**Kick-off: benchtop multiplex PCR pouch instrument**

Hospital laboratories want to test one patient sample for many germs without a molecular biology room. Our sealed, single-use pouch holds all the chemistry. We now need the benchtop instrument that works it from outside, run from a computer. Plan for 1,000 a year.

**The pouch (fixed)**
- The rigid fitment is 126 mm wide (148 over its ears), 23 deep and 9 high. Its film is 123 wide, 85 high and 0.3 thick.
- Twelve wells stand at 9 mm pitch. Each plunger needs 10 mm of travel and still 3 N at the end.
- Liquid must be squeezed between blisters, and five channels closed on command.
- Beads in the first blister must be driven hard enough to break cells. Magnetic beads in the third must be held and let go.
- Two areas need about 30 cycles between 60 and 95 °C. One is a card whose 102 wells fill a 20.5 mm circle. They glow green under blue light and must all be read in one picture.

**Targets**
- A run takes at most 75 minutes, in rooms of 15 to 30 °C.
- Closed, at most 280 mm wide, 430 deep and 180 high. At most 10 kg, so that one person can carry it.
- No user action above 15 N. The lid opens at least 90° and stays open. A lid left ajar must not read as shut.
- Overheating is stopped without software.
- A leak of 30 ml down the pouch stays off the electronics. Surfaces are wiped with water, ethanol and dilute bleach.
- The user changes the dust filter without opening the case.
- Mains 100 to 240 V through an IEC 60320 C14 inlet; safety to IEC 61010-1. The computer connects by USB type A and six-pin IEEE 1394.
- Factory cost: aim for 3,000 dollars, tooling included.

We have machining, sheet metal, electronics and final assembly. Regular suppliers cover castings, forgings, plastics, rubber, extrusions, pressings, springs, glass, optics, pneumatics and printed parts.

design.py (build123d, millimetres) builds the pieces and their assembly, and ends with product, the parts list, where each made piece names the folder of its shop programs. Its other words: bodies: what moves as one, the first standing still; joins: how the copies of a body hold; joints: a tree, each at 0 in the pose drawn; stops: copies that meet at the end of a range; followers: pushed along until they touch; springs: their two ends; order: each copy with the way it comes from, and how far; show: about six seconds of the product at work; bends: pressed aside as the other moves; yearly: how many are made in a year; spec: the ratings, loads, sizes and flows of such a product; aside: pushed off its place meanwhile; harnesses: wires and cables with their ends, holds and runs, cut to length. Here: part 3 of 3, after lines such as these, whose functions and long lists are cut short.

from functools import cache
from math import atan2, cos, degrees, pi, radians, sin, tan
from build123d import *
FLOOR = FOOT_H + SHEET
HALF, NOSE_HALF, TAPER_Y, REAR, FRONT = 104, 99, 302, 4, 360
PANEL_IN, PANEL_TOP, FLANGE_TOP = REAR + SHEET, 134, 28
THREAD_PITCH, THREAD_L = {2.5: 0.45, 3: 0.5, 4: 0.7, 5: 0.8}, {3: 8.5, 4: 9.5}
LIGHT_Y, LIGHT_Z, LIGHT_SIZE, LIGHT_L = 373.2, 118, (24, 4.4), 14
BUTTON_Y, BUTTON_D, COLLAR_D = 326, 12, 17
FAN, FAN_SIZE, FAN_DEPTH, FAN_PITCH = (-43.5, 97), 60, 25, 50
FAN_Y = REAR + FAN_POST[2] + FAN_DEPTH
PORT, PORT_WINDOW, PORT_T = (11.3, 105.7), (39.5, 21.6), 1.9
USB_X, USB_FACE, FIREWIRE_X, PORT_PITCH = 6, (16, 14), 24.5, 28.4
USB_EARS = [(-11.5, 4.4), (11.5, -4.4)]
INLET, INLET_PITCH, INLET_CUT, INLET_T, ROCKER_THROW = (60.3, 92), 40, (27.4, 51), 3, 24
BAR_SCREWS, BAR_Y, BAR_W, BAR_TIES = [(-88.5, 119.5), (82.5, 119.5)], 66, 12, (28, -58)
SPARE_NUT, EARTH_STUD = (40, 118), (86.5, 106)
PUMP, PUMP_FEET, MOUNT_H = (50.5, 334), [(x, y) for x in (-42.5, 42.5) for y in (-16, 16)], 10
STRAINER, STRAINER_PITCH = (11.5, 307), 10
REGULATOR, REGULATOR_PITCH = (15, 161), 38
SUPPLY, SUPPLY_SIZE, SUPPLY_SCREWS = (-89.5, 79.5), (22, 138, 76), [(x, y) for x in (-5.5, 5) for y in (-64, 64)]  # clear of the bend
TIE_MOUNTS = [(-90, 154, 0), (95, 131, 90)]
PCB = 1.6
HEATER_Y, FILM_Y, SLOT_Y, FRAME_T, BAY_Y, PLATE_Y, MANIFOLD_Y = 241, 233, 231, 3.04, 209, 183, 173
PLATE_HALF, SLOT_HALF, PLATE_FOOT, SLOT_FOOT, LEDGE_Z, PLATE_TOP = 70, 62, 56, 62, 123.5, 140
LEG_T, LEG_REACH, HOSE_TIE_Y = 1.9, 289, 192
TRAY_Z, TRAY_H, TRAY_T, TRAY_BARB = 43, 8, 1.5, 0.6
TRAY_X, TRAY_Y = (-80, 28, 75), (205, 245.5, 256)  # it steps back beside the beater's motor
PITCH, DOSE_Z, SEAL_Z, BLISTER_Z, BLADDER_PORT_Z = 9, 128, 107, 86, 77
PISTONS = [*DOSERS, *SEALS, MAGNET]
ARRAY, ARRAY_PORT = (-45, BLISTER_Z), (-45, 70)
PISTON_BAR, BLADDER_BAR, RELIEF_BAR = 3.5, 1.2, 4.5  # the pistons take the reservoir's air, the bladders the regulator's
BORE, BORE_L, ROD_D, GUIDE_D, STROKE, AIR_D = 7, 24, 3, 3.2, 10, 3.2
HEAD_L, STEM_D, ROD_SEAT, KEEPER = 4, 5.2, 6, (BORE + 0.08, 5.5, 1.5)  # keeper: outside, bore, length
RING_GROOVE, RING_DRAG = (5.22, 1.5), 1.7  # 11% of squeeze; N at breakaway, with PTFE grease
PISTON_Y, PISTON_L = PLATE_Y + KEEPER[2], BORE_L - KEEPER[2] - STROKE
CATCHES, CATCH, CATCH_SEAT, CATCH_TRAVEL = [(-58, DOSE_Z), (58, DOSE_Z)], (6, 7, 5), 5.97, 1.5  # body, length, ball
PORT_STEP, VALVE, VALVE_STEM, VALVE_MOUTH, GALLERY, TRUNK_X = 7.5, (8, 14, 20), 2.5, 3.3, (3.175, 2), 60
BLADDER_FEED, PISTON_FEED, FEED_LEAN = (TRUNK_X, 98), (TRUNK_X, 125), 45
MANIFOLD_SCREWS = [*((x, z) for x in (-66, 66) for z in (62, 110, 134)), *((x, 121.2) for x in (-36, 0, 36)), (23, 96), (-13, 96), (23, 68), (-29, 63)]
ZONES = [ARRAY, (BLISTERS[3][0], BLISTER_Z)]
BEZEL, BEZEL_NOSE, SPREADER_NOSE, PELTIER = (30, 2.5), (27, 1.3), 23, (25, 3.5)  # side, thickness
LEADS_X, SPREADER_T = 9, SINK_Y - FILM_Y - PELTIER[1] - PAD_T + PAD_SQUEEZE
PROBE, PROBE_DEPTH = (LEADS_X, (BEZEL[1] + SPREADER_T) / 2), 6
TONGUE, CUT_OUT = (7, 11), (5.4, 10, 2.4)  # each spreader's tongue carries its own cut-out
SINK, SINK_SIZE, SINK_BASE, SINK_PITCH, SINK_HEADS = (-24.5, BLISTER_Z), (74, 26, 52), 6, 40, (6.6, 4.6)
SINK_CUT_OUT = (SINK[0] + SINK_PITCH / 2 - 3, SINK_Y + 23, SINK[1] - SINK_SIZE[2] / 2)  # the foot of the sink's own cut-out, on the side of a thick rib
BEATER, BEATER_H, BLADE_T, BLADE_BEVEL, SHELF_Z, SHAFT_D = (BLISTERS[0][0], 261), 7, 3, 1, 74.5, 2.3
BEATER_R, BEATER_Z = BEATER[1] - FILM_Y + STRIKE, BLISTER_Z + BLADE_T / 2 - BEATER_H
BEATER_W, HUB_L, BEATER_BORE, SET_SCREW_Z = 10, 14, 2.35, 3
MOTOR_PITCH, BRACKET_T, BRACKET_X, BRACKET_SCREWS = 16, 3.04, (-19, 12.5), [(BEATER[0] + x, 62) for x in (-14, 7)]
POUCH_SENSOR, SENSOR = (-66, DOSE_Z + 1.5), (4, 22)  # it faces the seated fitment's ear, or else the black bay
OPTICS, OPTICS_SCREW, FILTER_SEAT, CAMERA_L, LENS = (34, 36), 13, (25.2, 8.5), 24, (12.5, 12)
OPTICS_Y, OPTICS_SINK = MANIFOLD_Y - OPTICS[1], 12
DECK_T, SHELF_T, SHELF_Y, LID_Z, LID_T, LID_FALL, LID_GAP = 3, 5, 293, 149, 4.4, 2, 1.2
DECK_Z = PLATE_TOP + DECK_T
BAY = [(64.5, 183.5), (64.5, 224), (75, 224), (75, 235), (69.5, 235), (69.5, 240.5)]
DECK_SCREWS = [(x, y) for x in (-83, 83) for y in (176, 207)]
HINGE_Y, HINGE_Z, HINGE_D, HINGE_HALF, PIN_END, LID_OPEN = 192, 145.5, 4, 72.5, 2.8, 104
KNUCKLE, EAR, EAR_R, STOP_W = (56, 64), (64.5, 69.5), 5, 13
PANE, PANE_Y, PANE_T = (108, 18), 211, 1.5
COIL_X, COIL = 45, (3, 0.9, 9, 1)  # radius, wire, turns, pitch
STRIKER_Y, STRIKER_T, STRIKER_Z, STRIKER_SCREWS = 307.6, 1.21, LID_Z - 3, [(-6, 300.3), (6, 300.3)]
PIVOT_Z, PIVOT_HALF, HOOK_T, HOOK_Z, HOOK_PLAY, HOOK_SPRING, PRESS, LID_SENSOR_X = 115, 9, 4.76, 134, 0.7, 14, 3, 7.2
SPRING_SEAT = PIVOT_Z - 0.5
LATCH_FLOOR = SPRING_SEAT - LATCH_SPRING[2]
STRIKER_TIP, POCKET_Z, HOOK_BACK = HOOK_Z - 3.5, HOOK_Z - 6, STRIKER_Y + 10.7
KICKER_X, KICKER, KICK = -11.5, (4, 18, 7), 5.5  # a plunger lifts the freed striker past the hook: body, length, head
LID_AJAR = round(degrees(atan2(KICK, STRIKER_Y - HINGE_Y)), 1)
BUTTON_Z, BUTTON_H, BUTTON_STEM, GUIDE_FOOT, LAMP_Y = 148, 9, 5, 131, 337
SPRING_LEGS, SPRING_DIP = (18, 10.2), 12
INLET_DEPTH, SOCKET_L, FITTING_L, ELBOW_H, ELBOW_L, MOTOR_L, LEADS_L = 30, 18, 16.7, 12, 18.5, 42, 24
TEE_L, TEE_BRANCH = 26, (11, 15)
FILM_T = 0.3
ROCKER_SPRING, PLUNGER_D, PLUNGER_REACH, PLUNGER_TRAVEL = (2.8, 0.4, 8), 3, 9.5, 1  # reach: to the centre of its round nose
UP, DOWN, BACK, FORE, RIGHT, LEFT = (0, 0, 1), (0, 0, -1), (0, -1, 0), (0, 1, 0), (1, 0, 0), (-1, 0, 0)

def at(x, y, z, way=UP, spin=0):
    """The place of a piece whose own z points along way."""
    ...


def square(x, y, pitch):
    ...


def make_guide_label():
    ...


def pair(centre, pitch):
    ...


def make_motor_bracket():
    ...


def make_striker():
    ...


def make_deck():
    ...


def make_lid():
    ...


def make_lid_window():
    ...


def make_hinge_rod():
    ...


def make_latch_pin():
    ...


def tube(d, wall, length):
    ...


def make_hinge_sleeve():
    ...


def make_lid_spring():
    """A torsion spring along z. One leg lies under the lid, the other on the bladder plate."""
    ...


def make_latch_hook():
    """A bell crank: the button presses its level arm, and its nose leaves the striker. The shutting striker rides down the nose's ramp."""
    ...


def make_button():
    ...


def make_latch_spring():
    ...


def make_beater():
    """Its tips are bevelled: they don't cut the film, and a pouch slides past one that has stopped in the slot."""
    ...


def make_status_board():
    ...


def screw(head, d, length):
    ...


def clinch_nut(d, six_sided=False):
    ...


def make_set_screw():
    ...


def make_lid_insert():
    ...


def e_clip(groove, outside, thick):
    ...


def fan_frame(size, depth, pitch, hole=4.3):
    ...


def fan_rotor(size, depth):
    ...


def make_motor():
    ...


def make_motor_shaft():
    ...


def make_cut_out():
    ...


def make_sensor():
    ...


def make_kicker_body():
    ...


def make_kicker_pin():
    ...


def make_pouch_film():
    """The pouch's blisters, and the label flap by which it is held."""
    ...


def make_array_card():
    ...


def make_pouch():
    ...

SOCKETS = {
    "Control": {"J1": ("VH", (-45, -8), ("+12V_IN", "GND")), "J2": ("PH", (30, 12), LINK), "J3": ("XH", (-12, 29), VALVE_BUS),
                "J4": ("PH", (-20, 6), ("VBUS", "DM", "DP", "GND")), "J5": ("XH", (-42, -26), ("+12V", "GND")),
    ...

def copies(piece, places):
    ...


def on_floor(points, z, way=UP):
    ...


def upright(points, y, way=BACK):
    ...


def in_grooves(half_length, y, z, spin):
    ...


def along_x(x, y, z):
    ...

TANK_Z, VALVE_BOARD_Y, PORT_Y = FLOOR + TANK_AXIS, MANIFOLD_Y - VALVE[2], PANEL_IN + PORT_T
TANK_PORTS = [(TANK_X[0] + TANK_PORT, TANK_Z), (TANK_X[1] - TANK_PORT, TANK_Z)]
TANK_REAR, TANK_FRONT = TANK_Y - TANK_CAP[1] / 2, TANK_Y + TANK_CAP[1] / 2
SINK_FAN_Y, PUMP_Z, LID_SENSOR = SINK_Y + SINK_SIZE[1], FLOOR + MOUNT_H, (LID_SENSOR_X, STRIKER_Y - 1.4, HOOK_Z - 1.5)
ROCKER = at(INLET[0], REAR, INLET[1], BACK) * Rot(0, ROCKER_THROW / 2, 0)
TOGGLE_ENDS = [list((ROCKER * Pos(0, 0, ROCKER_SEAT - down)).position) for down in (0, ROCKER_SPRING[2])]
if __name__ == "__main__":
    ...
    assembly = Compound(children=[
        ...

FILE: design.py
        *copies(make_cut_out(), [*upright(ZONES, FILM_Y, FORE), Pos(*SINK_CUT_OUT) * at(SPREADER_T, LEADS_X, PELTIER[0] / 2 + TONGUE[1], LEFT, 90)]),  # Thermal cut-out
        at(SINK[0], SINK_FAN_Y, SINK[1], FORE) * fan_frame(50, 10, SINK_PITCH),  # Sink fan-1
        at(SINK[0], SINK_FAN_Y, SINK[1], FORE) * fan_rotor(50, 10),  # Sink fan rotor-1
        *copies(screw("cap", 3, 16), upright(square(*SINK, SINK_PITCH), SINK_FAN_Y + 10.5, FORE)),  # Sink fan screw
        *copies(tube(7, 1.9, 0.5), upright(square(*SINK, SINK_PITCH), SINK_FAN_Y + 10, FORE)),  # Fan washer
        *copies(make_sensor(), upright([POUCH_SENSOR], BAY[3][1] + 0.5, FORE)),  # Pouch sensor
        at(*BEATER, SHELF_Z) * make_motor_bracket(),  # Motor bracket-1
        *copies(screw("cap", 3, 10), upright(BRACKET_SCREWS, HEATER_Y + BRACKET_T, FORE)),  # Bracket screw
        at(*BEATER, SHELF_Z) * make_motor(),  # Beater motor-1
        at(*BEATER, SHELF_Z) * make_motor_shaft(),  # Motor shaft-1
        *copies(screw("pan", 2.5, 6), on_floor(pair(BEATER, MOTOR_PITCH), SHELF_Z + BRACKET_T)),  # Motor screw
        at(*BEATER, BEATER_Z) * make_beater(),  # Beater-1

        *copies(make_set_screw(), [at(BEATER[0], BEATER[1] + way[1] * (SHAFT_D / 2 + 4), BEATER_Z + SET_SCREW_Z, way) for way in (FORE, BACK)]),  # Set screw
        Location() * make_deck(),  # Deck-1
        *copies(clinch_nut(3), on_floor(DECK_SCREWS, PLATE_TOP - LEG_T, DOWN)),  # Deck nut
        *copies(screw("flat", 3, 8), on_floor(DECK_SCREWS, DECK_Z)),  # Deck screw
        Location() * make_lid(),  # Lid-1
        Pos(0, PANE_Y, LID_Z + 2) * make_lid_window(),  # Lid window-1
        at(0, 266, LID_Z, DOWN) * make_guide_label(),  # Guide label-1
        at(0, STRIKER_Y, STRIKER_Z) * make_striker(),  # Striker-1
        *copies(make_lid_insert(), on_floor(STRIKER_SCREWS, STRIKER_Z, DOWN)),  # Lid insert
        *copies(screw("pan", 3, 5), on_floor(STRIKER_SCREWS, STRIKER_Z - STRIKER_T, DOWN)),  # Striker screw
        *copies(screw("pan", 2.9, 9.5), upright(pair((0, LIGHT_Z), 22), LAMP_Y + PCB, FORE) + [at(0, STRIKER_Y + HOOK_SPRING, LATCH_FLOOR - 4, DOWN)]),  # Tapping screw
        along_x(0, HINGE_Y, HINGE_Z) * make_hinge_rod(),  # Hinge rod-1
        along_x(0.5 - KNUCKLE[0], HINGE_Y, HINGE_Z) * make_hinge_sleeve(),  # Hinge sleeve-1
        along_x(COIL_X, HINGE_Y, HINGE_Z) * make_lid_spring(),  # Lid spring-1
        *copies(e_clip(3.2, 7, 0.6), in_grooves(HINGE_HALF, HINGE_Y, HINGE_Z, 0) + in_grooves(PIVOT_HALF, STRIKER_Y, PIVOT_Z, 180)),  # Hinge clip
        along_x(0, STRIKER_Y, PIVOT_Z) * make_latch_hook(),  # Latch hook-1
        along_x(0, STRIKER_Y, PIVOT_Z) * make_latch_pin(),  # Latch pin-1
        at(0, STRIKER_Y + HOOK_SPRING, LATCH_FLOOR) * make_latch_spring(),  # Latch spring-1
        at(KICKER_X, STRIKER_Y, POCKET_Z) * make_kicker_body(),  # Kicker body-1
        at(KICKER_X, STRIKER_Y, STRIKER_TIP) * make_kicker_pin(),  # Kicker pin-1
        at(0, BUTTON_Y, BUTTON_Z) * make_button(),  # Button-1
        at(0, BUTTON_Y, GUIDE_FOOT - 0.7) * e_clip(4, 9, 0.7),  # Button clip-1
        at(*LID_SENSOR, BACK) * make_sensor(),  # Lid sensor-1
        at(0, LAMP_Y, LIGHT_Z, FORE, 180) * make_status_board(),  # Status board-1
        at(0, FILM_Y, 0, BACK) * make_pouch(),  # Pouch-1
        at(0, FILM_Y, 0, BACK) * make_pouch_film(),  # Pouch film-1
        at(ARRAY[0], FILM_Y - FILM_T, ARRAY[1], BACK) * make_array_card(),  # Array card-1
    ])


def many(name, last, first=1):
    return [f"{name}-{k}" for k in range(first, last + 1)]


def one(*names):
    return [f"{name}-1" for name in names]


def joined(names, to, how):
    return [[name, to, how] for name in names]


def put(names, way, travel=20):
    return {"put": names, "from": way, "travel": travel}


def threads(points, d, z0, z1, male=False):
    return [{"male": male, "d": d, "pitch": THREAD_PITCH[d], "from": [x, y, z0], "to": [x, y, z1]} for x, y in points]


def stud(d, z0, z1):
    return threads([(0, 0)], d, z0, z1, True)


def unit(name, material, finish, grams, threaded=None):
    return {"bought": name, "material": material, "finish": finish, "grams": grams, **({"threads": threaded} if threaded else {})}


LIGHT_GREY, BLACK, ANODISED, SHEET_AL, BAR_AL = "#b9b9b0 paint", "black plastic", "black anodised", "aluminium 5052-H32", "aluminium 6061-T6"
MADE = {
    **dict.fromkeys(("Cover", "Skirt", "Left vent", "Right vent"), ("cast polyurethane", LIGHT_GREY)),
    "Fascia": ("cast polyurethane", "#8f9392 paint"), "Deck": ("cast polyurethane", "black paint"),
    "Lid": ("PC-ABS", "#23262b plastic"), "Fan guard": ("ABS V0", BLACK), "Light pipe": ("PC", "dark grey clear"), "Bezel": ("PPS-GF40", BLACK),
    "Lid window": ("PC", "clear"), "Air filter": ("foam", "#191814 foam"), "Manifold gasket": ("rubber NBR", "black rubber"), "Bladder sheet": ("silicone", "clear"),
    "Rating label": ("PET", BLACK), "Name label": ("PET", "white plastic"), "Guide label": ("PET", "light grey plastic"),
    **dict.fromkeys(("Chassis", "Port bracket", "Cable bar", "Left leg", "Right leg"), (SHEET_AL, "aluminium")),
    **dict.fromkeys(("Motor bracket", "Bladder frame", "Latch hook"), ("stainless steel 304", "stainless steel")),
    **dict.fromkeys(("Bladder plate", "Heater plate", "Manifold", "Optics block", "Button"), (BAR_AL, ANODISED)),
    **dict.fromkeys(("Reservoir cap", "Reservoir tube", "Beater"), (BAR_AL, "aluminium")),
    **dict.fromkeys(("Piston spring", "Latch spring", "Lid spring"), ("spring steel", "blackened steel")),
    **{f"{name} board": ("FR4", "green plastic") for name in SOCKETS},
    **dict.fromkeys(("Hinge rod", "Latch pin"), ("stainless steel 17-4PH", "stainless steel")),
    "Striker": ("steel DC01", "brass"), "Hinge sleeve": ("acetal (POM)", BLACK),
    "Piston": ("brass C360", "brass"), "Spreader": ("copper", "nickel"), "Heat sink": ("aluminium 6063-T6", "aluminium"),
    "Array window": ("borosilicate glass 3.3", "clear"), "Lamp lens": ("PC", "clear"),
    "Piston keeper": ("acetal (POM)", "white plastic"), "Drip tray": ("PP", "white plastic"), "Fan seal": ("foam", "#191814 foam"),
}
STANDARD = {
    "Cover nut": "CLINCH M3", "Panel nut": "CLINCH M3", "Deck nut": "CLINCH M3", "Foot nut": "CLINCH M4", "Nut": "ISO4032 M4", "Earth stud": "STUD M4x12",
    "Control standoff": "STANDOFF M3x10", "Cover screw": "ISO7045 M3x10", "Floor screw": "ISO7045 M3x6", "Mount screw": "ISO7045 M3x6",
    "Board screw": "ISO7045 M3x6", "Port screw": "ISO7045 M2.5x8", "Motor screw": "ISO7045 M2.5x6", "Tapping screw": "TAPPING 2.9x9.5",
    "Foot screw": "ISO4762 M4x8", "Leg screw": "ISO4762 M4x6", "Plate screw": "ISO4762 M4x10", "Bar screw": "ISO4762 M3x6", "Bracket screw": "ISO4762 M3x10",
    "Sink screw": "ISO4762 M3x12", "Manifold screw": "ISO4762 M3x16", "Sink fan screw": "ISO4762 M3x16", "Slot screw": "ISO4762 M3x20",
    "Optics screw": "ISO4762 M3x30", "Frame screw": "ISO10642 M3x10", "Hinge clip": "DIN6799 3.2", "Button clip": "DIN6799 4", "O-ring": "ORING 5.2x1",
    "Dosing rod": "ISO2338 3x18", "Pinch rod": "ISO2338 3x40", "Magnet rod": "ISO2338 3x28",
    "Regulator screw": "ISO7045 M2.5x6", "Set screw": "ISO4026 M3x4", "Striker screw": "ISO7045 M3x5", "Lid insert": "INSERT M3x4",
    "Port nut": "CLINCH M2.5", "Fan standoff": "STANDOFF M4x10", "Inner fan screw": "ISO7045 M4x30", "Fan washer": "ISO7089 M3",
}
ENTRY = "power entry module with C14 inlet, fuses T 3 A 250 V and rocker switch 5 N (spring 1.9 N/mm, free length 11)"
CATCH_NAME = "press-in ball plunger 6 x 7, stroke 1.5, 5.5 to 11.5 N"
CASE_FAN, SINK_FAN = "case fan 60 mm, 12 V 1.8 W, 38 m3/h", "heat sink fan 50 mm, 12 V 1.2 W"
MOTOR, USB = "brushed DC motor 385 with Hall speed sensor, 12 V 7 W, 9500 rpm", "flanged USB-A panel socket with lead"
POUCH, KICKER_NAME = "single-use test pouch with twelve-well fitment, the consumable", "flat-headed spring plunger 4 x 18, stroke 6.3, 3 to 4.5 N"
UNITS = {
    "Leg nut": unit("hexagon press nut M4", "steel", "zinc steel", 0.6, threads([(0, 0)], 4, 2, -0.9)),
    "Floor nut": unit("hexagon press nut M3", "steel", "zinc steel", 0.3, threads([(0, 0)], 3, 1.5, -0.9)),
    "Fan screw": unit("countersunk cross-head screw ISO 7046 M4 x 10", "stainless steel", "stainless steel", 1.1, stud(4, -2, -10)),
    "Inlet screw": unit("countersunk cross-head screw ISO 7046 M3 x 8", "steel", "blackened steel", 0.5, stud(3, -1.5, -8)),
    "Deck screw": unit("countersunk cross-head screw ISO 7046 M3 x 8, A2", "stainless steel", "blackened steel", 0.5, stud(3, -1.5, -8)),
    "Lock washer": unit("spring lock washer M4, DIN 127 B, 4.1 x 7.6 x 0.9", "spring steel", "zinc steel", 0.2),
    "Sink washer": unit("spring lock washer M3, DIN 127 B, 3.1 x 6.2 x 0.8", "spring steel", "zinc steel", 0.1),
    "Driver standoff": unit("hexagon standoff M3 x 10, female", "brass", "nickel", 1.6, threads([(0, 0)], 3, 0, 10)),
    "Valve standoff": unit("hexagon standoff M3 x 20, male and female", "brass", "nickel", 4, stud(3, 0, -6) + threads([(0, 0)], 3, 20, 12)),
    "Cap washer": unit("nylon cup washer for snap cap, M3", "PA6", "#b9b9b0 plastic", 0.2),
    "Screw cap": unit("snap cap 12.5 for screw head", "PP", "#b9b9b0 plastic", 0.3),
    "Foot": unit("rubber foot 24 x 8 with steel washer, screw hole M4", "rubber", "black rubber", 4),
    "Tie mount": unit("screw-on cable tie mount", "PA6", "white plastic", 0.4),
    "Rubber mount": unit("rubber buffer mount 10 x 10 M3, stud and tapped hole", "rubber", "black rubber", 2, stud(3, 0, -4) + threads([(0, 0)], 3, 10, 5)),
    "Power entry": unit(ENTRY, "PA6 V0", BLACK, 40), "Rocker": unit(ENTRY, "PA6 V0", BLACK, 1), "Contact blade": unit(ENTRY, "brass", "silver", 0.13),
    "Rocker spring": unit(ENTRY, "spring steel", "steel", 0.1), "Rocker plunger": unit(ENTRY, "steel", "nickel", 0.3),
    "Fuse holder": unit(ENTRY, "PA6 V0", "#c0281e plastic", 0.1), **dict.fromkeys(("Inlet pin", "Earth pin"), unit(ENTRY, "brass", "nickel", 1)),
    "Case fan": unit(CASE_FAN, "PBT-GF30", BLACK, 38), "Case fan rotor": unit(CASE_FAN, "PBT-GF30", BLACK, 26),
    "Sink fan": unit(SINK_FAN, "PBT-GF30", BLACK, 12), "Sink fan rotor": unit(SINK_FAN, "PBT-GF30", BLACK, 7),
    "USB socket": unit(USB, "zinc", "nickel", 14, threads(USB_EARS, 2.5, 0, -5)), "USB insert": unit(USB, "PBT-GF30", BLACK, 0.5),
    "Camera socket": unit("IEEE 1394 six-pin panel socket with lead", "PVC", BLACK, 8, threads([(0, s * PORT_PITCH / 2) for s in (-1, 1)], 2.5, 0, -6)),
    "Power supply": unit("enclosed power supply 100-240 V to 12 V, 8.3 A, 100 W", "aluminium", "aluminium", 330, threads(SUPPLY_SCREWS, 3, 0, 8)),
    "Compressor": unit("oil-free piston air compressor 12 V 12 W, 5 bar", "aluminium", "dark grey plastic", 260),
    "Air strainer": unit("air strainer with check valve, push-in 4 mm", "PA6", "light grey plastic", 15),
    "Regulator": unit(f"miniature air regulator {BLADDER_BAR} bar, push-in 4 mm", "aluminium", "aluminium", 48, threads(pair((0, 0), REGULATOR_PITCH), 2.5, 0, 6)),
    "Hose fitting": unit("push-in fitting M5 with sealing ring, hose 4 mm", "brass", "nickel", 4, stud(5, 0, -4)),
    "Hose tee": unit("push-in run tee M5 with sealing ring, hose 4 mm", "brass", "nickel", 7, stud(5, 0, -4)),
    "Hose elbow": unit("push-in swivel elbow M5 with sealing ring, hose 4 mm", "brass", "nickel", 6, stud(5, 0, -4)),
    "Relief valve": unit(f"relief valve M5 with sealing ring, {RELIEF_BAR} bar", "brass", "brass", 5, stud(5, 0, -4)),
    "Pressure sensor": unit("pressure sensor M5 with sealing ring, 6 bar, 5 V", "stainless steel", "stainless steel", 9, stud(5, 0, -4)),
    "Solenoid valve": unit("plug-in 3/2 solenoid air valve 8 mm, 6 bar, board pins, 12 V 0.5 W", "PBT-GF30", BLACK, 5),
    "Catch body": unit(CATCH_NAME, "stainless steel", "stainless steel", 0.5), "Catch ball": unit(CATCH_NAME, "hardened steel", "stainless steel", 0.5),
    "Kicker body": unit(KICKER_NAME, "brass", "nickel", 1.3), "Kicker pin": unit(KICKER_NAME, "hardened steel", "blackened steel", 0.8),
    "Magnet": unit("ring magnet 8 x 3 x 6, magnetised along, neodymium", "neodymium", "nickel", 2),
    "Beater motor": unit(MOTOR, "steel", "zinc steel", 80, threads(pair((0, 0), 16), 2.5, 0, -4)), "Motor shaft": unit(MOTOR, "steel", "steel", 1),
    "Peltier module": unit("Peltier module 25 x 25 for thermal cycling, 12 V 24 W", "alumina", "white plastic", 9),
    "Thermal pad": unit("self-adhesive thermal gap pad 25 x 25 x 0.4, 6 W/mK", "silicone", "grey rubber", 0.7),
    "Thermistor": unit("NTC thermistor probe 10k, 1 mm", "polyimide", "#b06a20 plastic", 0.1),
    "Thermal cut-out": unit("miniature bimetal thermal cut-out 110 C, 3 A", "PPS-GF40", "white plastic", 0.5),
    "Pouch sensor": unit("reflective optical sensor 4 x 22, 12 V, NPN", "stainless steel", "stainless steel", 2),
    "Lid sensor": unit("inductive sensor 4 x 22, range 1.5 mm, 12 V, NPN", "stainless steel", "stainless steel", 2),
    "Camera": unit("IEEE 1394 camera with 12 mm lens, 12 V 1.5 W", "aluminium", ANODISED, 55),
    "Excitation filter": unit("ring band-pass filter 25 x 13, 450 nm", "glass", "clear", 2),
    "Emission filter": unit("band-pass filter 12.5, 510 nm", "glass", "clear", 0.6),
    "Pouch": unit(POUCH, "PP", "white plastic", 14), "Array card": unit(POUCH, "PP", BLACK, 0.6), "Pouch film": {**unit(POUCH, "PP", "clear", 4), "flexible": True},
}
RODS = [*many("Dosing rod", 12), *many("Pinch rod", 5), "Magnet rod-1"]
DRIVES = [*(f"dose {k}" for k in range(1, 13)), *(f"seal {k}" for k in range(1, 6)), "magnet"]
STROKES = [STROKE] * 12 + [FILM_Y - SLOT_Y - FILM_T] * 5 + [STROKE]  # in an empty slot the seals go on to the heater plate
CAP_WAYS = [(BACK, 1, 4), (FORE, 5, 7), (LEFT, 8, 8), (RIGHT, 9, 9)]


def joint(name, kind, point, axis, travel=None, on="frame", **more):
    return {"name": name, "type": kind, "on": on, "moves": name, "at": point, "axis": axis, **({"range": [0, travel]} if travel else {}), **more}


COLOURS = ("yellow", "blue", "white", "green", "orange", "violet", "grey", "brown")


def socket(name, ref):
    return {"board": f"{name} board-1", "ref": ref}


def end(on, by, point, out, **more):
    return {"on": on, "by": by, "at": point, "out": out, **more}


def wires(name, ref, gauge, amps, to="b", pins=slice(None)):
    """One wire from each pin of a board's socket to the pins of the end named by to."""
    nets = list(enumerate(SOCKETS[name][ref][2], 1))[pins]
    return [[net, f"a.{pin}", f"{to}.{k}", f"AWG{gauge} " + ("red" if net[0] == "+" else "black" if net == "GND" else COLOURS[pin % 8]), amps]
            for k, (pin, net) in enumerate(nets, 1)]


def lead(title, after, name, ref, far, gauge, amps, way, cover=None, **holds):
    run = ["a", *way, "b"]
    return {"name": title, "after": after, "ends": {"a": socket(name, ref), "b": far}, "holds": holds,
            "runs": [{"via": run, "cover": cover} if cover else run], "wires": wires(name, ref, gauge, amps)}


def ready_made(title, after, a, b, way, kind="PU hose 4x2.5", **holds):
    return {"name": title, "after": after, "ends": {"a": a, "b": b}, "holds": holds, "runs": [["a", *way, "b"]],
            "cables": [{"kind": kind, "d": 4, "from": "a", "to": "b"}]}


def tie(to, point, along):
    return {"tie": to, "at": point, "along": along}


def taped(on, point, along):
    return {"by": "tape", "on": on, "at": point, "along": along}


def heater_lead(k, ref, lengths):
    """Cut-out, Peltier module and thermistor of one zone. Each lead hangs in a drip loop over the tray."""
    x, z = ZONES[k - 1]
    exits = {"c": ("Thermal cut-out", x - LEADS_X, FILM_Y + SPREADER_T + CUT_OUT[2] / 2, z - PELTIER[0] / 2 - TONGUE[1]),
             "b": ("Peltier module", x + LEADS_X, FILM_Y + SPREADER_T + PELTIER[1] / 2, z - LEADS_L), "t": ("Thermistor", x + LEADS_X, FILM_Y + PROBE[1], z - LEADS_L)}
    rim = TRAY_Z + TRAY_H
    return {"name": f"Heater {k}", "after": f"Thermal pad-{k}",
            "ends": {"a": {**socket("Driver", ref), "after": "@slot"}, **{to: end(f"{name}-{k}", "lead", point, DOWN, row=RIGHT) for to, (name, *point) in exits.items()}},
            "runs": [{"via": ["a", length, [u - 4 * (to == "t"), TRAY_Y[2], rim + 6], [u - 4 * (to == "t"), HEATER_Y + 3, rim + 2.5], to], "dressed": True}
                     for (to, (_, u, _, _)), length in zip(exits.items(), lengths)],
            "wires": wires("Driver", ref, 22, 2, "c", slice(2)) + wires("Driver", ref, 22, 2, "b", slice(2, 4)) + wires("Driver", ref, 28, 0.001, "t", slice(4, 6))}


INLET_Y, TIE_Z, REGULATOR_Z = REAR + INLET_DEPTH, FLOOR + 8, FLOOR + 22
FEED_WAY = Vector(DOWN).rotate(Axis.Y, -FEED_LEAN)
HARNESSES = [
    {"name": "Mains", "after": "Bar screw-1",
     "ends": {"l": end("Power entry-1", "spade 4.8", [INLET[0] - 7, INLET_Y, INLET[1]], FORE), "n": end("Power entry-1", "spade 4.8", [INLET[0] + 7, INLET_Y, INLET[1]], FORE),
              "b": end("Power supply-1", "JST VH 3", [SUPPLY[0], BAR_Y + 6, FLOOR + SUPPLY_SIZE[2]], UP, row=FORE)},
     "holds": {f"t{k}": tie("Cable bar-1", [x, BAR_Y + 3.5, BAR_SCREWS[0][1]], LEFT) for k, x in enumerate(BAR_TIES)},
     "runs": [["l", 55, [48, 66, 103], "t0"], ["n", 70, [58, 68, 103], "t0"], {"via": ["t0", 86, "t1", 50, "b"], "cover": "sleeve"}],
     "wires": [["L", "l.1", "b.1", "AWG18 brown 600 V", 0.7], ["N", "n.1", "b.3", "AWG18 blue 600 V", 0.7]]},
    {"name": "Earth", "after": "Nut-1",
     "ends": {"a": end("Power entry-1", "spade 4.8", [INLET[0], INLET_Y, INLET[1] - 19], FORE),
              "b": end("Earth stud-1", "ring M4", [EARTH_STUD[0], PANEL_IN, EARTH_STUD[1]], DOWN, row=FORE)},
     "runs": [["a", 100, [75, 55, 65], [86, 30, 65], "b"]], "wires": [["PE", "a.1", "b.1", "AWG18 green-yellow 600 V"]]},
    lead("Control power", "Floor screw-1", "Control", "J1", end("Power supply-1", "JST VH 2", [SUPPLY[0] + SUPPLY_SIZE[0] / 2, 42, 52], RIGHT, row=FORE), 20, 1.5, [70]),
    lead("Case fan", "Inner fan screw-1", "Control", "J5", end("Case fan-1", "lead", [FAN[0] + 15, FAN_Y - 2, FAN[1] - FAN_SIZE / 2], DOWN), 26, 0.15, [50]),
    lead("USB", "Port screw-3", "Control", "J4", end("USB socket-1", "lead", [USB_X, PORT_Y + SOCKET_L, PORT[1]], FORE), 28, 0.05, [100], "braid"),
    lead("Driver power", "@reservoir", "Driver", "J1", end("Power supply-1", "JST VH 2", [SUPPLY[0] - 5, SUPPLY[1] + SUPPLY_SIZE[1] / 2, 60], FORE, row=RIGHT),
         18, 4, [125, [-96, 162, 35], "t", 90, [-58, 156, 30], [-50, 172, 46]], t=tie("Tie mount-1", [TIE_MOUNTS[0][0] + 9, TIE_MOUNTS[0][1], TIE_Z], RIGHT)),
    lead("Board link", "@reservoir", "Control", "J2", socket("Driver", "J2"), 28, 0.02, [125, [78, 66, 46], [96, 95, 24], "t", 140, [75, 157, 19], [45, 182, 34], [12, 185, 46]], "braid",
         t=tie("Tie mount-2", [TIE_MOUNTS[1][0], TIE_MOUNTS[1][1] + 9, TIE_Z], FORE)),
    lead("Pressure sensor", "@reservoir", "Control", "J6", end("Pressure sensor-1", "lead", [TANK_PORTS[1][0], TANK_REAR - 20, TANK_Z], BACK), 28, 0.01, [55, [-40, 58, 45]]),
    lead("Compressor", "@reservoir", "Driver", "J7", end("Compressor-1", "lead", [PUMP[0] - 10, PUMP[1] - 17, PUMP_Z + 12], BACK), 22, 1, [80, [30, 283, 38]]),
    lead("Valves", "@slot", "Control", "J3", socket("Valve", "J1"), 24, 0.5, [95, [13, 105, 68]], "braid"),
    lead("Lamp", "@slot", "Control", "J7", socket("Lamp", "J1"), 26, 0.1, [125, [-18, 92, 85], [-36, 104, 110]], "twisted"),
    heater_lead(1, "J3", (52, 48, 51)), heater_lead(2, "J4", (49, 53, 54)),
    lead("Sink cut-out", "@slot", "Driver", "J12", end("Thermal cut-out-3", "lead", [SINK_CUT_OUT[0] - CUT_OUT[2] / 2, *SINK_CUT_OUT[1:]], DOWN, row=FORE), 26, 0.04, [36]),
    lead("Sink fan", "@slot", "Driver", "J11", end("Sink fan-1", "lead", [SINK[0] - 25, SINK_FAN_Y + 5, SINK[1] - 14], LEFT), 26, 0.1, [60, [-62, 270, 55]]),
    lead("Beater", "@slot", "Driver", "J6", end("Beater motor-1", "lead", [BEATER[0] - 13.9, BEATER[1], SHELF_Z - MOTOR_L + 12], LEFT), 24, 0.6, [42]),
    lead("Pouch sensor", "@deck", "Driver", "J8", end("Pouch sensor-1", "lead", [POUCH_SENSOR[0], BAY[3][1] + 0.5 + SENSOR[1], POUCH_SENSOR[1]], FORE), 28, 0.02,
         [48, [-58, 276, 42], "g", 90, [-67, 274, 100]], "twisted", g=taped("Right leg-1", [1.2 - PLATE_HALF, 261, 52], UP)),
    lead("Lid sensor", "@deck", "Driver", "J9", end("Lid sensor-1", "lead", [LID_SENSOR[0], LID_SENSOR[1] - SENSOR[1], LID_SENSOR[2]], BACK), 28, 0.02,
         [95, [-18, 284, 55], [2, 298, 75], "g", 60, [10, 290, 120], [9, 273, 122]], "twisted", g=taped("Deck-1", [7.2, 301, 104], UP)),
    lead("Status light", "@deck", "Driver", "J10", socket("Status", "J1"), 26, 0.01, [95, [-34, 285, 55], "g", 45], "twisted",
         g=taped("Deck-1", [-7.2, 301, 104], UP)),
    ready_made("Camera", "@slot", end("Camera socket-1", "mould", [FIREWIRE_X, PORT_Y + SOCKET_L, PORT[1]], FORE),
               end("Camera-1", "mould", [ARRAY[0], OPTICS_Y - PCB - CAMERA_L, ARRAY[1]], BACK), [125], "IEEE 1394 data cable"),
    ready_made("Compressor hose", "@reservoir", end("Compressor-1", "fitting", [PUMP[0] - 44, PUMP[1], PUMP_Z + 28], LEFT),
               end("Air strainer-1", "fitting", [STRAINER[0] - 15, STRAINER[1] - 13, FLOOR + 36], LEFT), [80, [-26, 314, 47]]),
    ready_made("Reservoir hose", "Leg screw-4", end("Air strainer-1", "fitting", [STRAINER[0] + 15, STRAINER[1] - 13, FLOOR + 36], RIGHT),
               end("Hose tee-1", "fitting", [TANK_PORTS[0][0], TANK_FRONT + TEE_L, TANK_Z], FORE), [145, [74, 278, 40], "t", 38],
               t=tie("Left leg-1", [PLATE_HALF + LEG_T + 2.2, HOSE_TIE_Y, TANK_Z], BACK)),
    ready_made("Regulator hose", "@reservoir", end("Hose fitting-1", "fitting", [TANK_PORTS[1][0], TANK_FRONT + FITTING_L, TANK_Z], FORE),
               end("Regulator-1", "fitting", [REGULATOR[0] - 21, REGULATOR[1], REGULATOR_Z], LEFT), [56]),
    ready_made("Manifold hose", "@slot", end("Regulator-1", "fitting", [REGULATOR[0] + 21, REGULATOR[1], REGULATOR_Z], RIGHT),
               end("Hose elbow-1", "fitting", [TRUNK_X, MANIFOLD_Y - ELBOW_H, BLADDER_FEED[1] - ELBOW_L], DOWN), [61]),
    ready_made("Piston hose", "Leg screw-4", end("Hose tee-1", "fitting", [TANK_PORTS[0][0], TANK_FRONT + TEE_BRANCH[0], TANK_Z + TEE_BRANCH[1]], UP),
               end("Hose elbow-2", "fitting", list(Vector(TRUNK_X, MANIFOLD_Y - ELBOW_H, PISTON_FEED[1]) + FEED_WAY * ELBOW_L), list(FEED_WAY)), [67]),
]

product = {
    "name": "Multiplex PCR pouch instrument",
    "yearly": 1000,
    "pieces": {**{name: {"folder": name.lower().replace(" ", "_"), "material": material, "finish": finish} for name, (material, finish) in MADE.items()},
               **{name: {"bought": standard, "finish": {"O-ring": "black rubber", "Lid insert": "brass"}.get(name, "stainless steel")}
                  for name, standard in STANDARD.items()}, **UNITS},
    "bodies": {
        "frame": ["Chassis-1"],
        "lid": [*one("Lid", "Lid window", "Guide label", "Striker"), *many("Lid insert", 2), *many("Striker screw", 2)],
        "button": one("Button", "Button clip"), "latch": one("Latch hook"), "rocker": one("Rocker"), "toggle": one("Rocker plunger"), "kicker": one("Kicker pin"),
        "pouch": one("Pouch", "Pouch film", "Array card"),
        "beater": one("Beater", "Motor shaft") + many("Set screw", 2), "case fan": one("Case fan rotor"), "sink fan": one("Sink fan rotor"),
        **{name: [f"Piston-{k}", f"O-ring-{k}", RODS[k - 1], *(one("Magnet") if name == "magnet" else [])] for k, name in enumerate(DRIVES, 1)},
        **{f"catch {k}": [f"Catch ball-{k}"] for k in (1, 2)},
    },
    "joins": [
        *joined([*many("Cover nut", 9), *many("Foot nut", 4), *many("Leg nut", 6), *many("Floor nut", 10), *many("Panel nut", 3),
                 *many("Control standoff", 4), *many("Fan standoff", 4), "Earth stud-1"], "Chassis-1", "press"),
        *joined(many("Panel nut", 5, 4), "Cable bar-1", "press"), *joined(many("Port nut", 2), "Port bracket-1", "press"),
        *joined(many("Deck nut", 2), "Right leg-1", "press"), *joined(many("Deck nut", 4, 3), "Left leg-1", "press"),
        *joined(one("Skirt", "Fascia", "Left vent", "Right vent"), "Cover-1", "glue"), ["Light pipe-1", "Fascia-1", "glue"],
        *joined(one("Rating label", "Name label"), "Chassis-1", "glue"), *joined(one("Lid window", "Guide label"), "Lid-1", "glue"),
        *([f"Screw cap-{k}", f"Cap washer-{k}", "snap"] for k in range(1, 10)),
        *joined(many("Reservoir cap", 2), "Reservoir tube-1", "glue"),
        *([name, f"Piston-{k}", "press"] for k, name in enumerate(RODS, 1)), ["Magnet-1", "Magnet rod-1", "glue"],
        *joined(many("Catch body", 2) + many("Piston keeper", 18), "Bladder plate-1", "press"), ["Array window-1", "Bladder plate-1", "glue"],
        *joined(many("Solenoid valve", 24), "Valve board-1", "solder"),
        *joined(one("Excitation filter", "Lamp lens"), "Optics block-1", "glue"), ["Emission filter-1", "Camera-1", "glue"],
        *([f"{name}-{k}", f"Spreader-{k}", "glue"] for name in ("Thermistor", "Thermal cut-out") for k in (1, 2)),  # heat-conducting epoxy for 200 C
        ["Thermal cut-out-3", "Heat sink-1", "glue"],
        *joined(one("Pouch sensor", "Lid sensor", "Kicker body"), "Deck-1", "glue"), ["Drip tray-1", "Right leg-1", "snap"],
        *([f"Thermal pad-{k}", f"Peltier module-{k}", "glue"] for k in (1, 2)),
        *joined(many("Lid insert", 2), "Lid-1", "press"),  # knurled, and melted in
    ],
    "joints": [
        joint("button", "slide", [0, BUTTON_Y, BUTTON_Z], DOWN, PRESS),
        joint("latch", "hinge", [0, STRIKER_Y, PIVOT_Z], LEFT, 11),
        # The hook keeps the lid shut until the button is pressed; the shutting lid cams it aside with the button at rest
        joint("lid", "hinge", [0, HINGE_Y, HINGE_Z], RIGHT, LID_OPEN, holds_by=one("Latch hook", "Striker")),
        joint("kicker", "slide", [KICKER_X, STRIKER_Y, STRIKER_TIP], UP, KICK),
        # The hand holds the pouch on its way; once it is seated, the two ball catches do
        joint("pouch", "slide", [0, FILM_Y, DOSE_Z], UP, 85, comes_out=True, holds_by="hand", after={"button": PRESS, "lid": LID_OPEN}),
        joint("rocker", "hinge", [INLET[0], REAR, INLET[1]], DOWN, ROCKER_THROW, holds_by=one("Rocker plunger", "Contact blade")),
        joint("toggle", "slide", TOGGLE_ENDS[1], list(ROCKER.z_axis.direction), PLUNGER_TRAVEL, on="rocker"),
        joint("beater", "hinge", [*BEATER, BEATER_Z], UP),
        joint("case fan", "hinge", [FAN[0], PANEL_IN, FAN[1]], FORE), joint("sink fan", "hinge", [SINK[0], SINK_FAN_Y, SINK[1]], FORE),
        *(joint(name, "slide", [x, PLATE_Y, z], FORE, travel) for name, (x, z), travel in zip(DRIVES, PISTONS, STROKES)),
        *(joint(f"catch {k}", "slide", [x, BAY_Y, z], BACK, CATCH_TRAVEL) for k, (x, z) in enumerate(CATCHES, 1)),
    ],
    "stops": [
        {"joint": "button", "at": 0, "between": one("Button clip", "Deck")}, {"joint": "button", "at": PRESS, "between": one("Button", "Deck")},
        *({"joint": "lid", "at": angle, "between": one("Lid", "Deck")} for angle in (0, LID_OPEN)),
        *({"joint": "rocker", "at": angle, "between": one("Rocker", "Power entry")} for angle in (0, ROCKER_THROW)),
        {"joint": "pouch", "at": 0, "between": one("Pouch", "Bladder plate")},
        *({"joint": name, "at": 0, "between": [f"Piston-{k}", f"Piston keeper-{k}"]} for k, name in enumerate(DRIVES, 1)),
        *({"joint": name, "at": travel, "between": [f"Piston-{k}", "Bladder plate-1"] if travel == STROKE else [RODS[k - 1], "Pouch film-1"]}
          for k, (name, travel) in enumerate(zip(DRIVES, STROKES), 1)),
    ],
    "followers": [
        {"joint": "latch", "between": one("Latch hook", "Button", "Striker"), "toward": -1}, {"joint": "kicker", "between": one("Kicker pin", "Striker"), "toward": 1},
        {"joint": "toggle", "between": one("Rocker plunger", "Contact blade"), "toward": -1},
        *({"joint": f"catch {k}", "between": [f"Catch ball-{k}", "Pouch-1"], "toward": -1} for k in (1, 2)),
    ],
    "bends": [one("Pouch film", "Beater")],
    "springs": [
        *({"copy": f"Piston spring-{k}", "from": [name, [x, PISTON_Y + HEAD_L, z]], "to": ["frame", [x, PLATE_Y + BORE_L, z]]}
          for k, (name, (x, z)) in enumerate(zip(DRIVES, PISTONS), 1)),
        {"copy": "Latch spring-1", "from": ["frame", [0, STRIKER_Y + HOOK_SPRING, LATCH_FLOOR]], "to": ["latch", [0, STRIKER_Y + HOOK_SPRING, SPRING_SEAT]]},
        {"copy": "Rocker spring-1", "from": ["rocker", TOGGLE_ENDS[0]], "to": ["toggle", TOGGLE_ENDS[1]]},
        {"copy": "Lid spring-1", "from": ["frame", [COIL_X, HINGE_Y + 9.3, PLATE_TOP + 0.4]], "to": ["lid", [COIL_X + 9.5, HINGE_Y + SPRING_LEGS[0], LID_Z - 0.5]]},
    ],
    "harnesses": HARNESSES,
    "order": [
        {"put": ["Chassis-1"]},
        *(put(many("Cover nut", last, first), [-v for v in way], 5) for way, first, last in CAP_WAYS),
        put(many("Foot nut", 4), UP, 5), put(many("Panel nut", 3), FORE, 5), put(one("Earth stud") + many("Fan standoff", 4), BACK),
        put(many("Leg nut", 6) + many("Floor nut", 10) + many("Control standoff", 4), DOWN),
        put(many("Foot", 4), DOWN), put(many("Foot screw", 4), DOWN),
        {"put": one("Control board"), "path": [[0, 0, 20], [0, 20, 0], [0, 0, 110]]}, put(many("Board screw", 12, 9), UP, 130),
        put([*one("Power entry", "Rocker", "Rocker spring", "Rocker plunger", "Contact blade", "Fuse holder", "Earth pin"), *many("Inlet pin", 2)], BACK, 40),
        put(many("Inlet screw", 2), BACK), put(one("Lock washer"), FORE), put(one("Nut"), FORE),
        put(one("Fan seal"), FORE), put(one("Case fan", "Case fan rotor"), FORE), put(many("Inner fan screw", 4), FORE, 35),
        put(one("Air filter"), BACK), put(one("Fan guard"), BACK), put(many("Fan screw", 4), BACK),
        {"group": "ports", "steps": [{"put": one("Port bracket")}, put(many("Port nut", 2), FORE, 5)]},
        put(["@ports"], FORE), put(many("Port screw", 2), BACK), put(one("USB socket", "USB insert"), FORE), put(many("Port screw", 6, 5), BACK),
        put(one("Camera socket"), FORE), put(many("Port screw", 4, 3), BACK),
        put(one("Power supply"), UP, 130), put(many("Floor screw", 4), DOWN),
        {"group": "cable bar", "steps": [{"put": one("Cable bar")}, put(many("Panel nut", 5, 4), FORE, 5)]},
        put(["@cable bar"], UP, 30), put(many("Bar screw", 2), BACK),
        put(many("Driver standoff", 4), UP), put(many("Board screw", 4), DOWN), put(one("Driver board"), UP), put(many("Board screw", 8, 5), UP),
        put(many("Tie mount", 2) + one("Air strainer"), UP), put(many("Mount screw", 4), UP),
        put(many("Rubber mount", 4), UP), put(one("Compressor"), UP), put(many("Mount screw", 8, 5), UP),
        put(one("Regulator"), UP), put(many("Regulator screw", 2), DOWN),
        {"group": "reservoir", "steps": [{"put": one("Reservoir tube")}, put(["Reservoir cap-1"], RIGHT), put(["Reservoir cap-2"], LEFT),
                                         put(one("Hose tee", "Hose fitting"), FORE), put(one("Relief valve", "Pressure sensor"), BACK)]},
        put(["@reservoir"], UP, 40), put(many("Floor screw", 12, 5), DOWN),  # before its glue sets, so that the floor lines up the caps

        {"group": "slot", "steps": [
            {"put": one("Bladder plate")},
            *(put([f"Catch body-{k}", f"Catch ball-{k}"], FORE, 30) for k in (1, 2)),
            put(one("Array window"), FORE), put(many("Piston spring", 18), BACK, 30),
            *(step for k, name in enumerate(DRIVES, 1) for step in (
                {"group": name, "steps": [{"put": [f"Piston-{k}"]}, put([RODS[k - 1]], FORE), put([f"O-ring-{k}"], BACK, 6)]}, put([f"@{name}"], BACK, 55),
                put([f"Piston keeper-{k}"], BACK, 5))),
            put(one("Magnet"), FORE), put(one("Bladder sheet"), FORE), put(one("Bladder frame"), FORE), put(many("Frame screw", 6), FORE),
            put(one("Manifold gasket"), BACK), put(one("Manifold"), BACK), put(many("Manifold screw", len(MANIFOLD_SCREWS)), BACK),
            put(many("Hose elbow", 2), BACK), put(many("Valve standoff", 5), BACK),
            # The valves are plugged in one by one; the board goes over their pins, and is soldered once it is screwed down
            put(many("Solenoid valve", 24), BACK, 30), put(one("Valve board"), BACK), put(many("Board screw", 17, 13), BACK),
            put(one("Optics block"), BACK, 40), put(many("Optics screw", 2), BACK, 45),
            put(one("Excitation filter"), BACK), put(one("Lamp lens"), BACK), put(one("Lamp board"), BACK),
            {"group": "camera", "steps": [{"put": one("Camera")}, put(one("Emission filter"), FORE)]},
            put(["@camera"], BACK), put(many("Optics screw", 4, 3), BACK, 35),
            {"group": "heaters", "steps": [
                {"put": one("Heater plate")}, put(many("Bezel", 2), FORE), put(many("Spreader", 2), FORE), put(many("Thermistor", 2), DOWN, 30),
                put(many("Thermal cut-out", 2), FORE), put(many("Peltier module", 2), FORE), put(many("Thermal pad", 2), FORE),
                put(one("Heat sink"), FORE), put(many("Sink washer", 4), BACK), put(many("Sink screw", 4), BACK),
                {"put": ["Thermal cut-out-3"], "path": [[-1, 0, 0], [0, 40, 0]]},
                put(one("Sink fan", "Sink fan rotor"), FORE), put(many("Fan washer", 4), FORE), put(many("Sink fan screw", 4), FORE)]},
            put(["@heaters"], FORE), put(many("Slot screw", 4), FORE, 22),
            put(one("Motor bracket"), FORE), put(many("Bracket screw", 2), FORE, 10),
            put(one("Beater motor", "Motor shaft"), DOWN, 35), put(many("Motor screw", 2), UP),
            {"group": "beater", "steps": [{"put": one("Beater")}, put(["Set screw-1"], FORE), put(["Set screw-2"], BACK)]}, put(["@beater"], UP),
            {"group": "left leg", "steps": [{"put": one("Left leg")}, put(many("Deck nut", 4, 3), DOWN, 5)]},
            put(["@left leg"], RIGHT), put(many("Plate screw", 2), RIGHT),
            {"group": "right leg", "steps": [{"put": one("Right leg")}, put(many("Deck nut", 2), DOWN, 5)]},
            put(["@right leg"], LEFT), put(many("Plate screw", 4, 3), LEFT)]},
        put(["@slot"], UP, 140), *({"put": many("Leg screw", k + 2, k), "path": [[0, 0, 30], [s * 14, 0, 0], [0, 0, 110]]} for k, s in ((1, -1), (4, 1))),
        put(one("Drip tray"), LEFT, 185),
        {"group": "deck", "steps": [
            {"put": one("Deck")},
            {"put": one("Latch hook"), "path": [[0, 0, -11], [0, -15, 0], [0, 0, -35]]}, put(one("Latch pin"), RIGHT), put(many("Hinge clip", 4, 3), DOWN),
            {"put": one("Latch spring"), "path": [[0, -10, 0], [0, 0, -20]]}, put(["Tapping screw-3"], DOWN),
            put(one("Kicker body", "Kicker pin"), UP, 45), put(one("Pouch sensor"), FORE),
            put(one("Button"), UP, 35), put(one("Button clip"), RIGHT, 14), put(one("Lid sensor"), BACK, 10),
            put(one("Status board"), FORE), put(many("Tapping screw", 2), FORE)]},
        put(["@deck"], UP, 50), put(many("Deck screw", 4), UP, 10),
        {**put(one("Pouch", "Pouch film", "Array card"), UP, 90), "aside": dict.fromkeys(many("Catch ball", 2), [0, -1, 0])},
        {"group": "lid", "steps": [{"put": one("Lid")}, put(many("Lid insert", 2), DOWN), put(one("Lid window"), UP),
                                   put(one("Guide label", "Striker"), DOWN), put(many("Striker screw", 2), DOWN)]},
        put(one("Hinge sleeve", "Lid spring"), UP), {**put(["@lid"], UP, 30), "aside": {"Latch hook-1": [0, 1.9, 0]}},
        put(one("Hinge rod"), RIGHT, 165), put(many("Hinge clip", 2), UP, 10),
        {"group": "cover", "steps": [{"put": one("Cover")}, put(one("Skirt"), DOWN, 35), put(one("Fascia"), [0, 0.8, 0.6], 80),
                                     put(one("Light pipe"), FORE), put(one("Left vent"), RIGHT), put(one("Right vent"), LEFT)]},
        put(["@cover"], UP, 165),
        *(put(many(name, last, first), way, 12) for way, first, last in CAP_WAYS for name in ("Cap washer", "Cover screw", "Screw cap")),
        put(one("Rating label", "Name label"), BACK),
    ],
    "show": [
        {"move": {"button": PRESS, "rocker": ROCKER_THROW}, "seconds": 0.4}, {"move": {"lid": LID_OPEN}, "seconds": 0.9},
        {"move": {"button": 0}, "seconds": 0.2}, {"move": {"pouch": 70}, "seconds": 0.7}, {"move": {"pouch": 0}, "seconds": 0.9},
        {"move": {"lid": 5}, "seconds": 0.6}, {"move": {"lid": 0}, "seconds": 0.4}, {"light": True, "seconds": 0.5},
        {"move": {"beater": 1440, "case fan": 1440, "sink fan": 1440, **dict(zip(DRIVES, STROKES))}, "seconds": 2, "steady": True},
    ],
    "spec": {
        "size": [254, 390, 160], "volts": 230, "watts": 70, "hot": {"Spreader-1": 100, "Spreader-2": 100},
        "wetted": one("Pouch", "Pouch film", "Array card"), "meets": ["water", "ethanol"], "range_c": [15, 30], "bar": PISTON_BAR,
        "loads": [{"in": "Reservoir tube-1", "bar": RELIEF_BAR}],
        "flows": [{"of": "air", "bar": PISTON_BAR, "bore": 2, "in": [TANK_PORTS[0][0], TANK_FRONT + TEE_L - 1, TANK_Z], "out": out}
                  for out in ([TANK_PORTS[1][0], TANK_FRONT + FITTING_L - 1, TANK_Z], [TANK_PORTS[0][0], TANK_FRONT + TEE_BRANCH[0], TANK_Z + TEE_BRANCH[1] - 1])],
        # The air's thrust less the seal's drag; the spring takes 3.6 N of it at home and 6.5 N at the end
        "work": [{"drive": "dose 1", "by": "fluid", "out": "dose 1", "travel": STROKE, "newtons": 3, "rated": round(PISTON_BAR * pi * BORE ** 2 / 40 - RING_DRAG, 1)}],
        "acts": [
            {"act": "key press", "joint": "rocker", "from": 0, "to": ROCKER_THROW, "grip": "Rocker-1", "at": [INLET[0] - 5, REAR - 7, INLET[1]], "hold": "Chassis-1",
             "by": ["Rocker spring-1", one("Rocker plunger", "Contact blade")],
             "curve": [[0, 5], [8.5, 4.2], [13, 0], [15.5, -2.2], [23.8, -3], [ROCKER_THROW, 2]], "source": "worked"},
            {"act": "press lid button", "joint": "button", "from": 0, "to": PRESS, "grip": "Button-1", "at": [0, BUTTON_Y, BUTTON_Z + BUTTON_H], "hold": "Chassis-1",
             "by": ["Latch spring-1"], "curve": [[0, 5.5], [2.9, 9], [PRESS, 10]], "source": "worked"},
            # The button has freed the lid and the kicker has thrown it ajar; the finger now leaves the button
            {"act": "swing lid open", "joint": "lid", "from": LID_AJAR, "to": LID_OPEN, "grip": "Lid-1", "at": [40, 308, LID_Z + 4], "hold": "Chassis-1",
             "by": ["Lid spring-1", "Latch spring-1", one("Latch hook", "Striker")],
             "curve": [[LID_AJAR, -2.2], [4.2, -1.2], [4.3, -0.15], [30, -0.1], [LID_OPEN, -0.3]], "source": "worked"},
            {"act": "insert pouch", "joint": "pouch", "from": 85, "to": 0, "grip": "Pouch-1", "at": [PITCH / 2, FILM_Y - 12, DOSE_Z + 3.8], "hold": "Chassis-1",
             "by": ["two bought ball plungers"], "curve": [[85, 0], [5, 0], [4.8, 9], [3.8, 12.5], [2.5, 3], [1, -6], [0.1, -4], [0, 4]], "source": "worked"},
            {"act": "press lid shut", "joint": "lid", "from": LID_OPEN, "to": 0, "grip": "Lid-1", "at": [40, 308, LID_Z + 4], "hold": "Chassis-1",
             "by": ["Lid spring-1", "Latch spring-1", one("Latch hook", "Striker"), "Kicker pin-1"],
             "curve": [[LID_OPEN, 0.3], [30, 0.1], [4.3, 0.2], [4.2, 3.7], [2.8, 6.3], [2.5, 10], [2.4, 5], [0.1, 4.5], [0, 8]], "source": "worked"},
            {"act": "pull pouch out", "joint": "pouch", "from": 0, "to": 85, "grip": "Pouch film-1", "at": [0, FILM_Y, DECK_Z - 2], "hold": "Chassis-1",
             "by": ["two bought ball plungers"], "curve": [[0, 0], [0.1, 9], [1, 12.5], [2.5, 3], [3.8, -6], [5, 0.1], [85, 0.1]], "source": "worked"},
        ],
    },
}
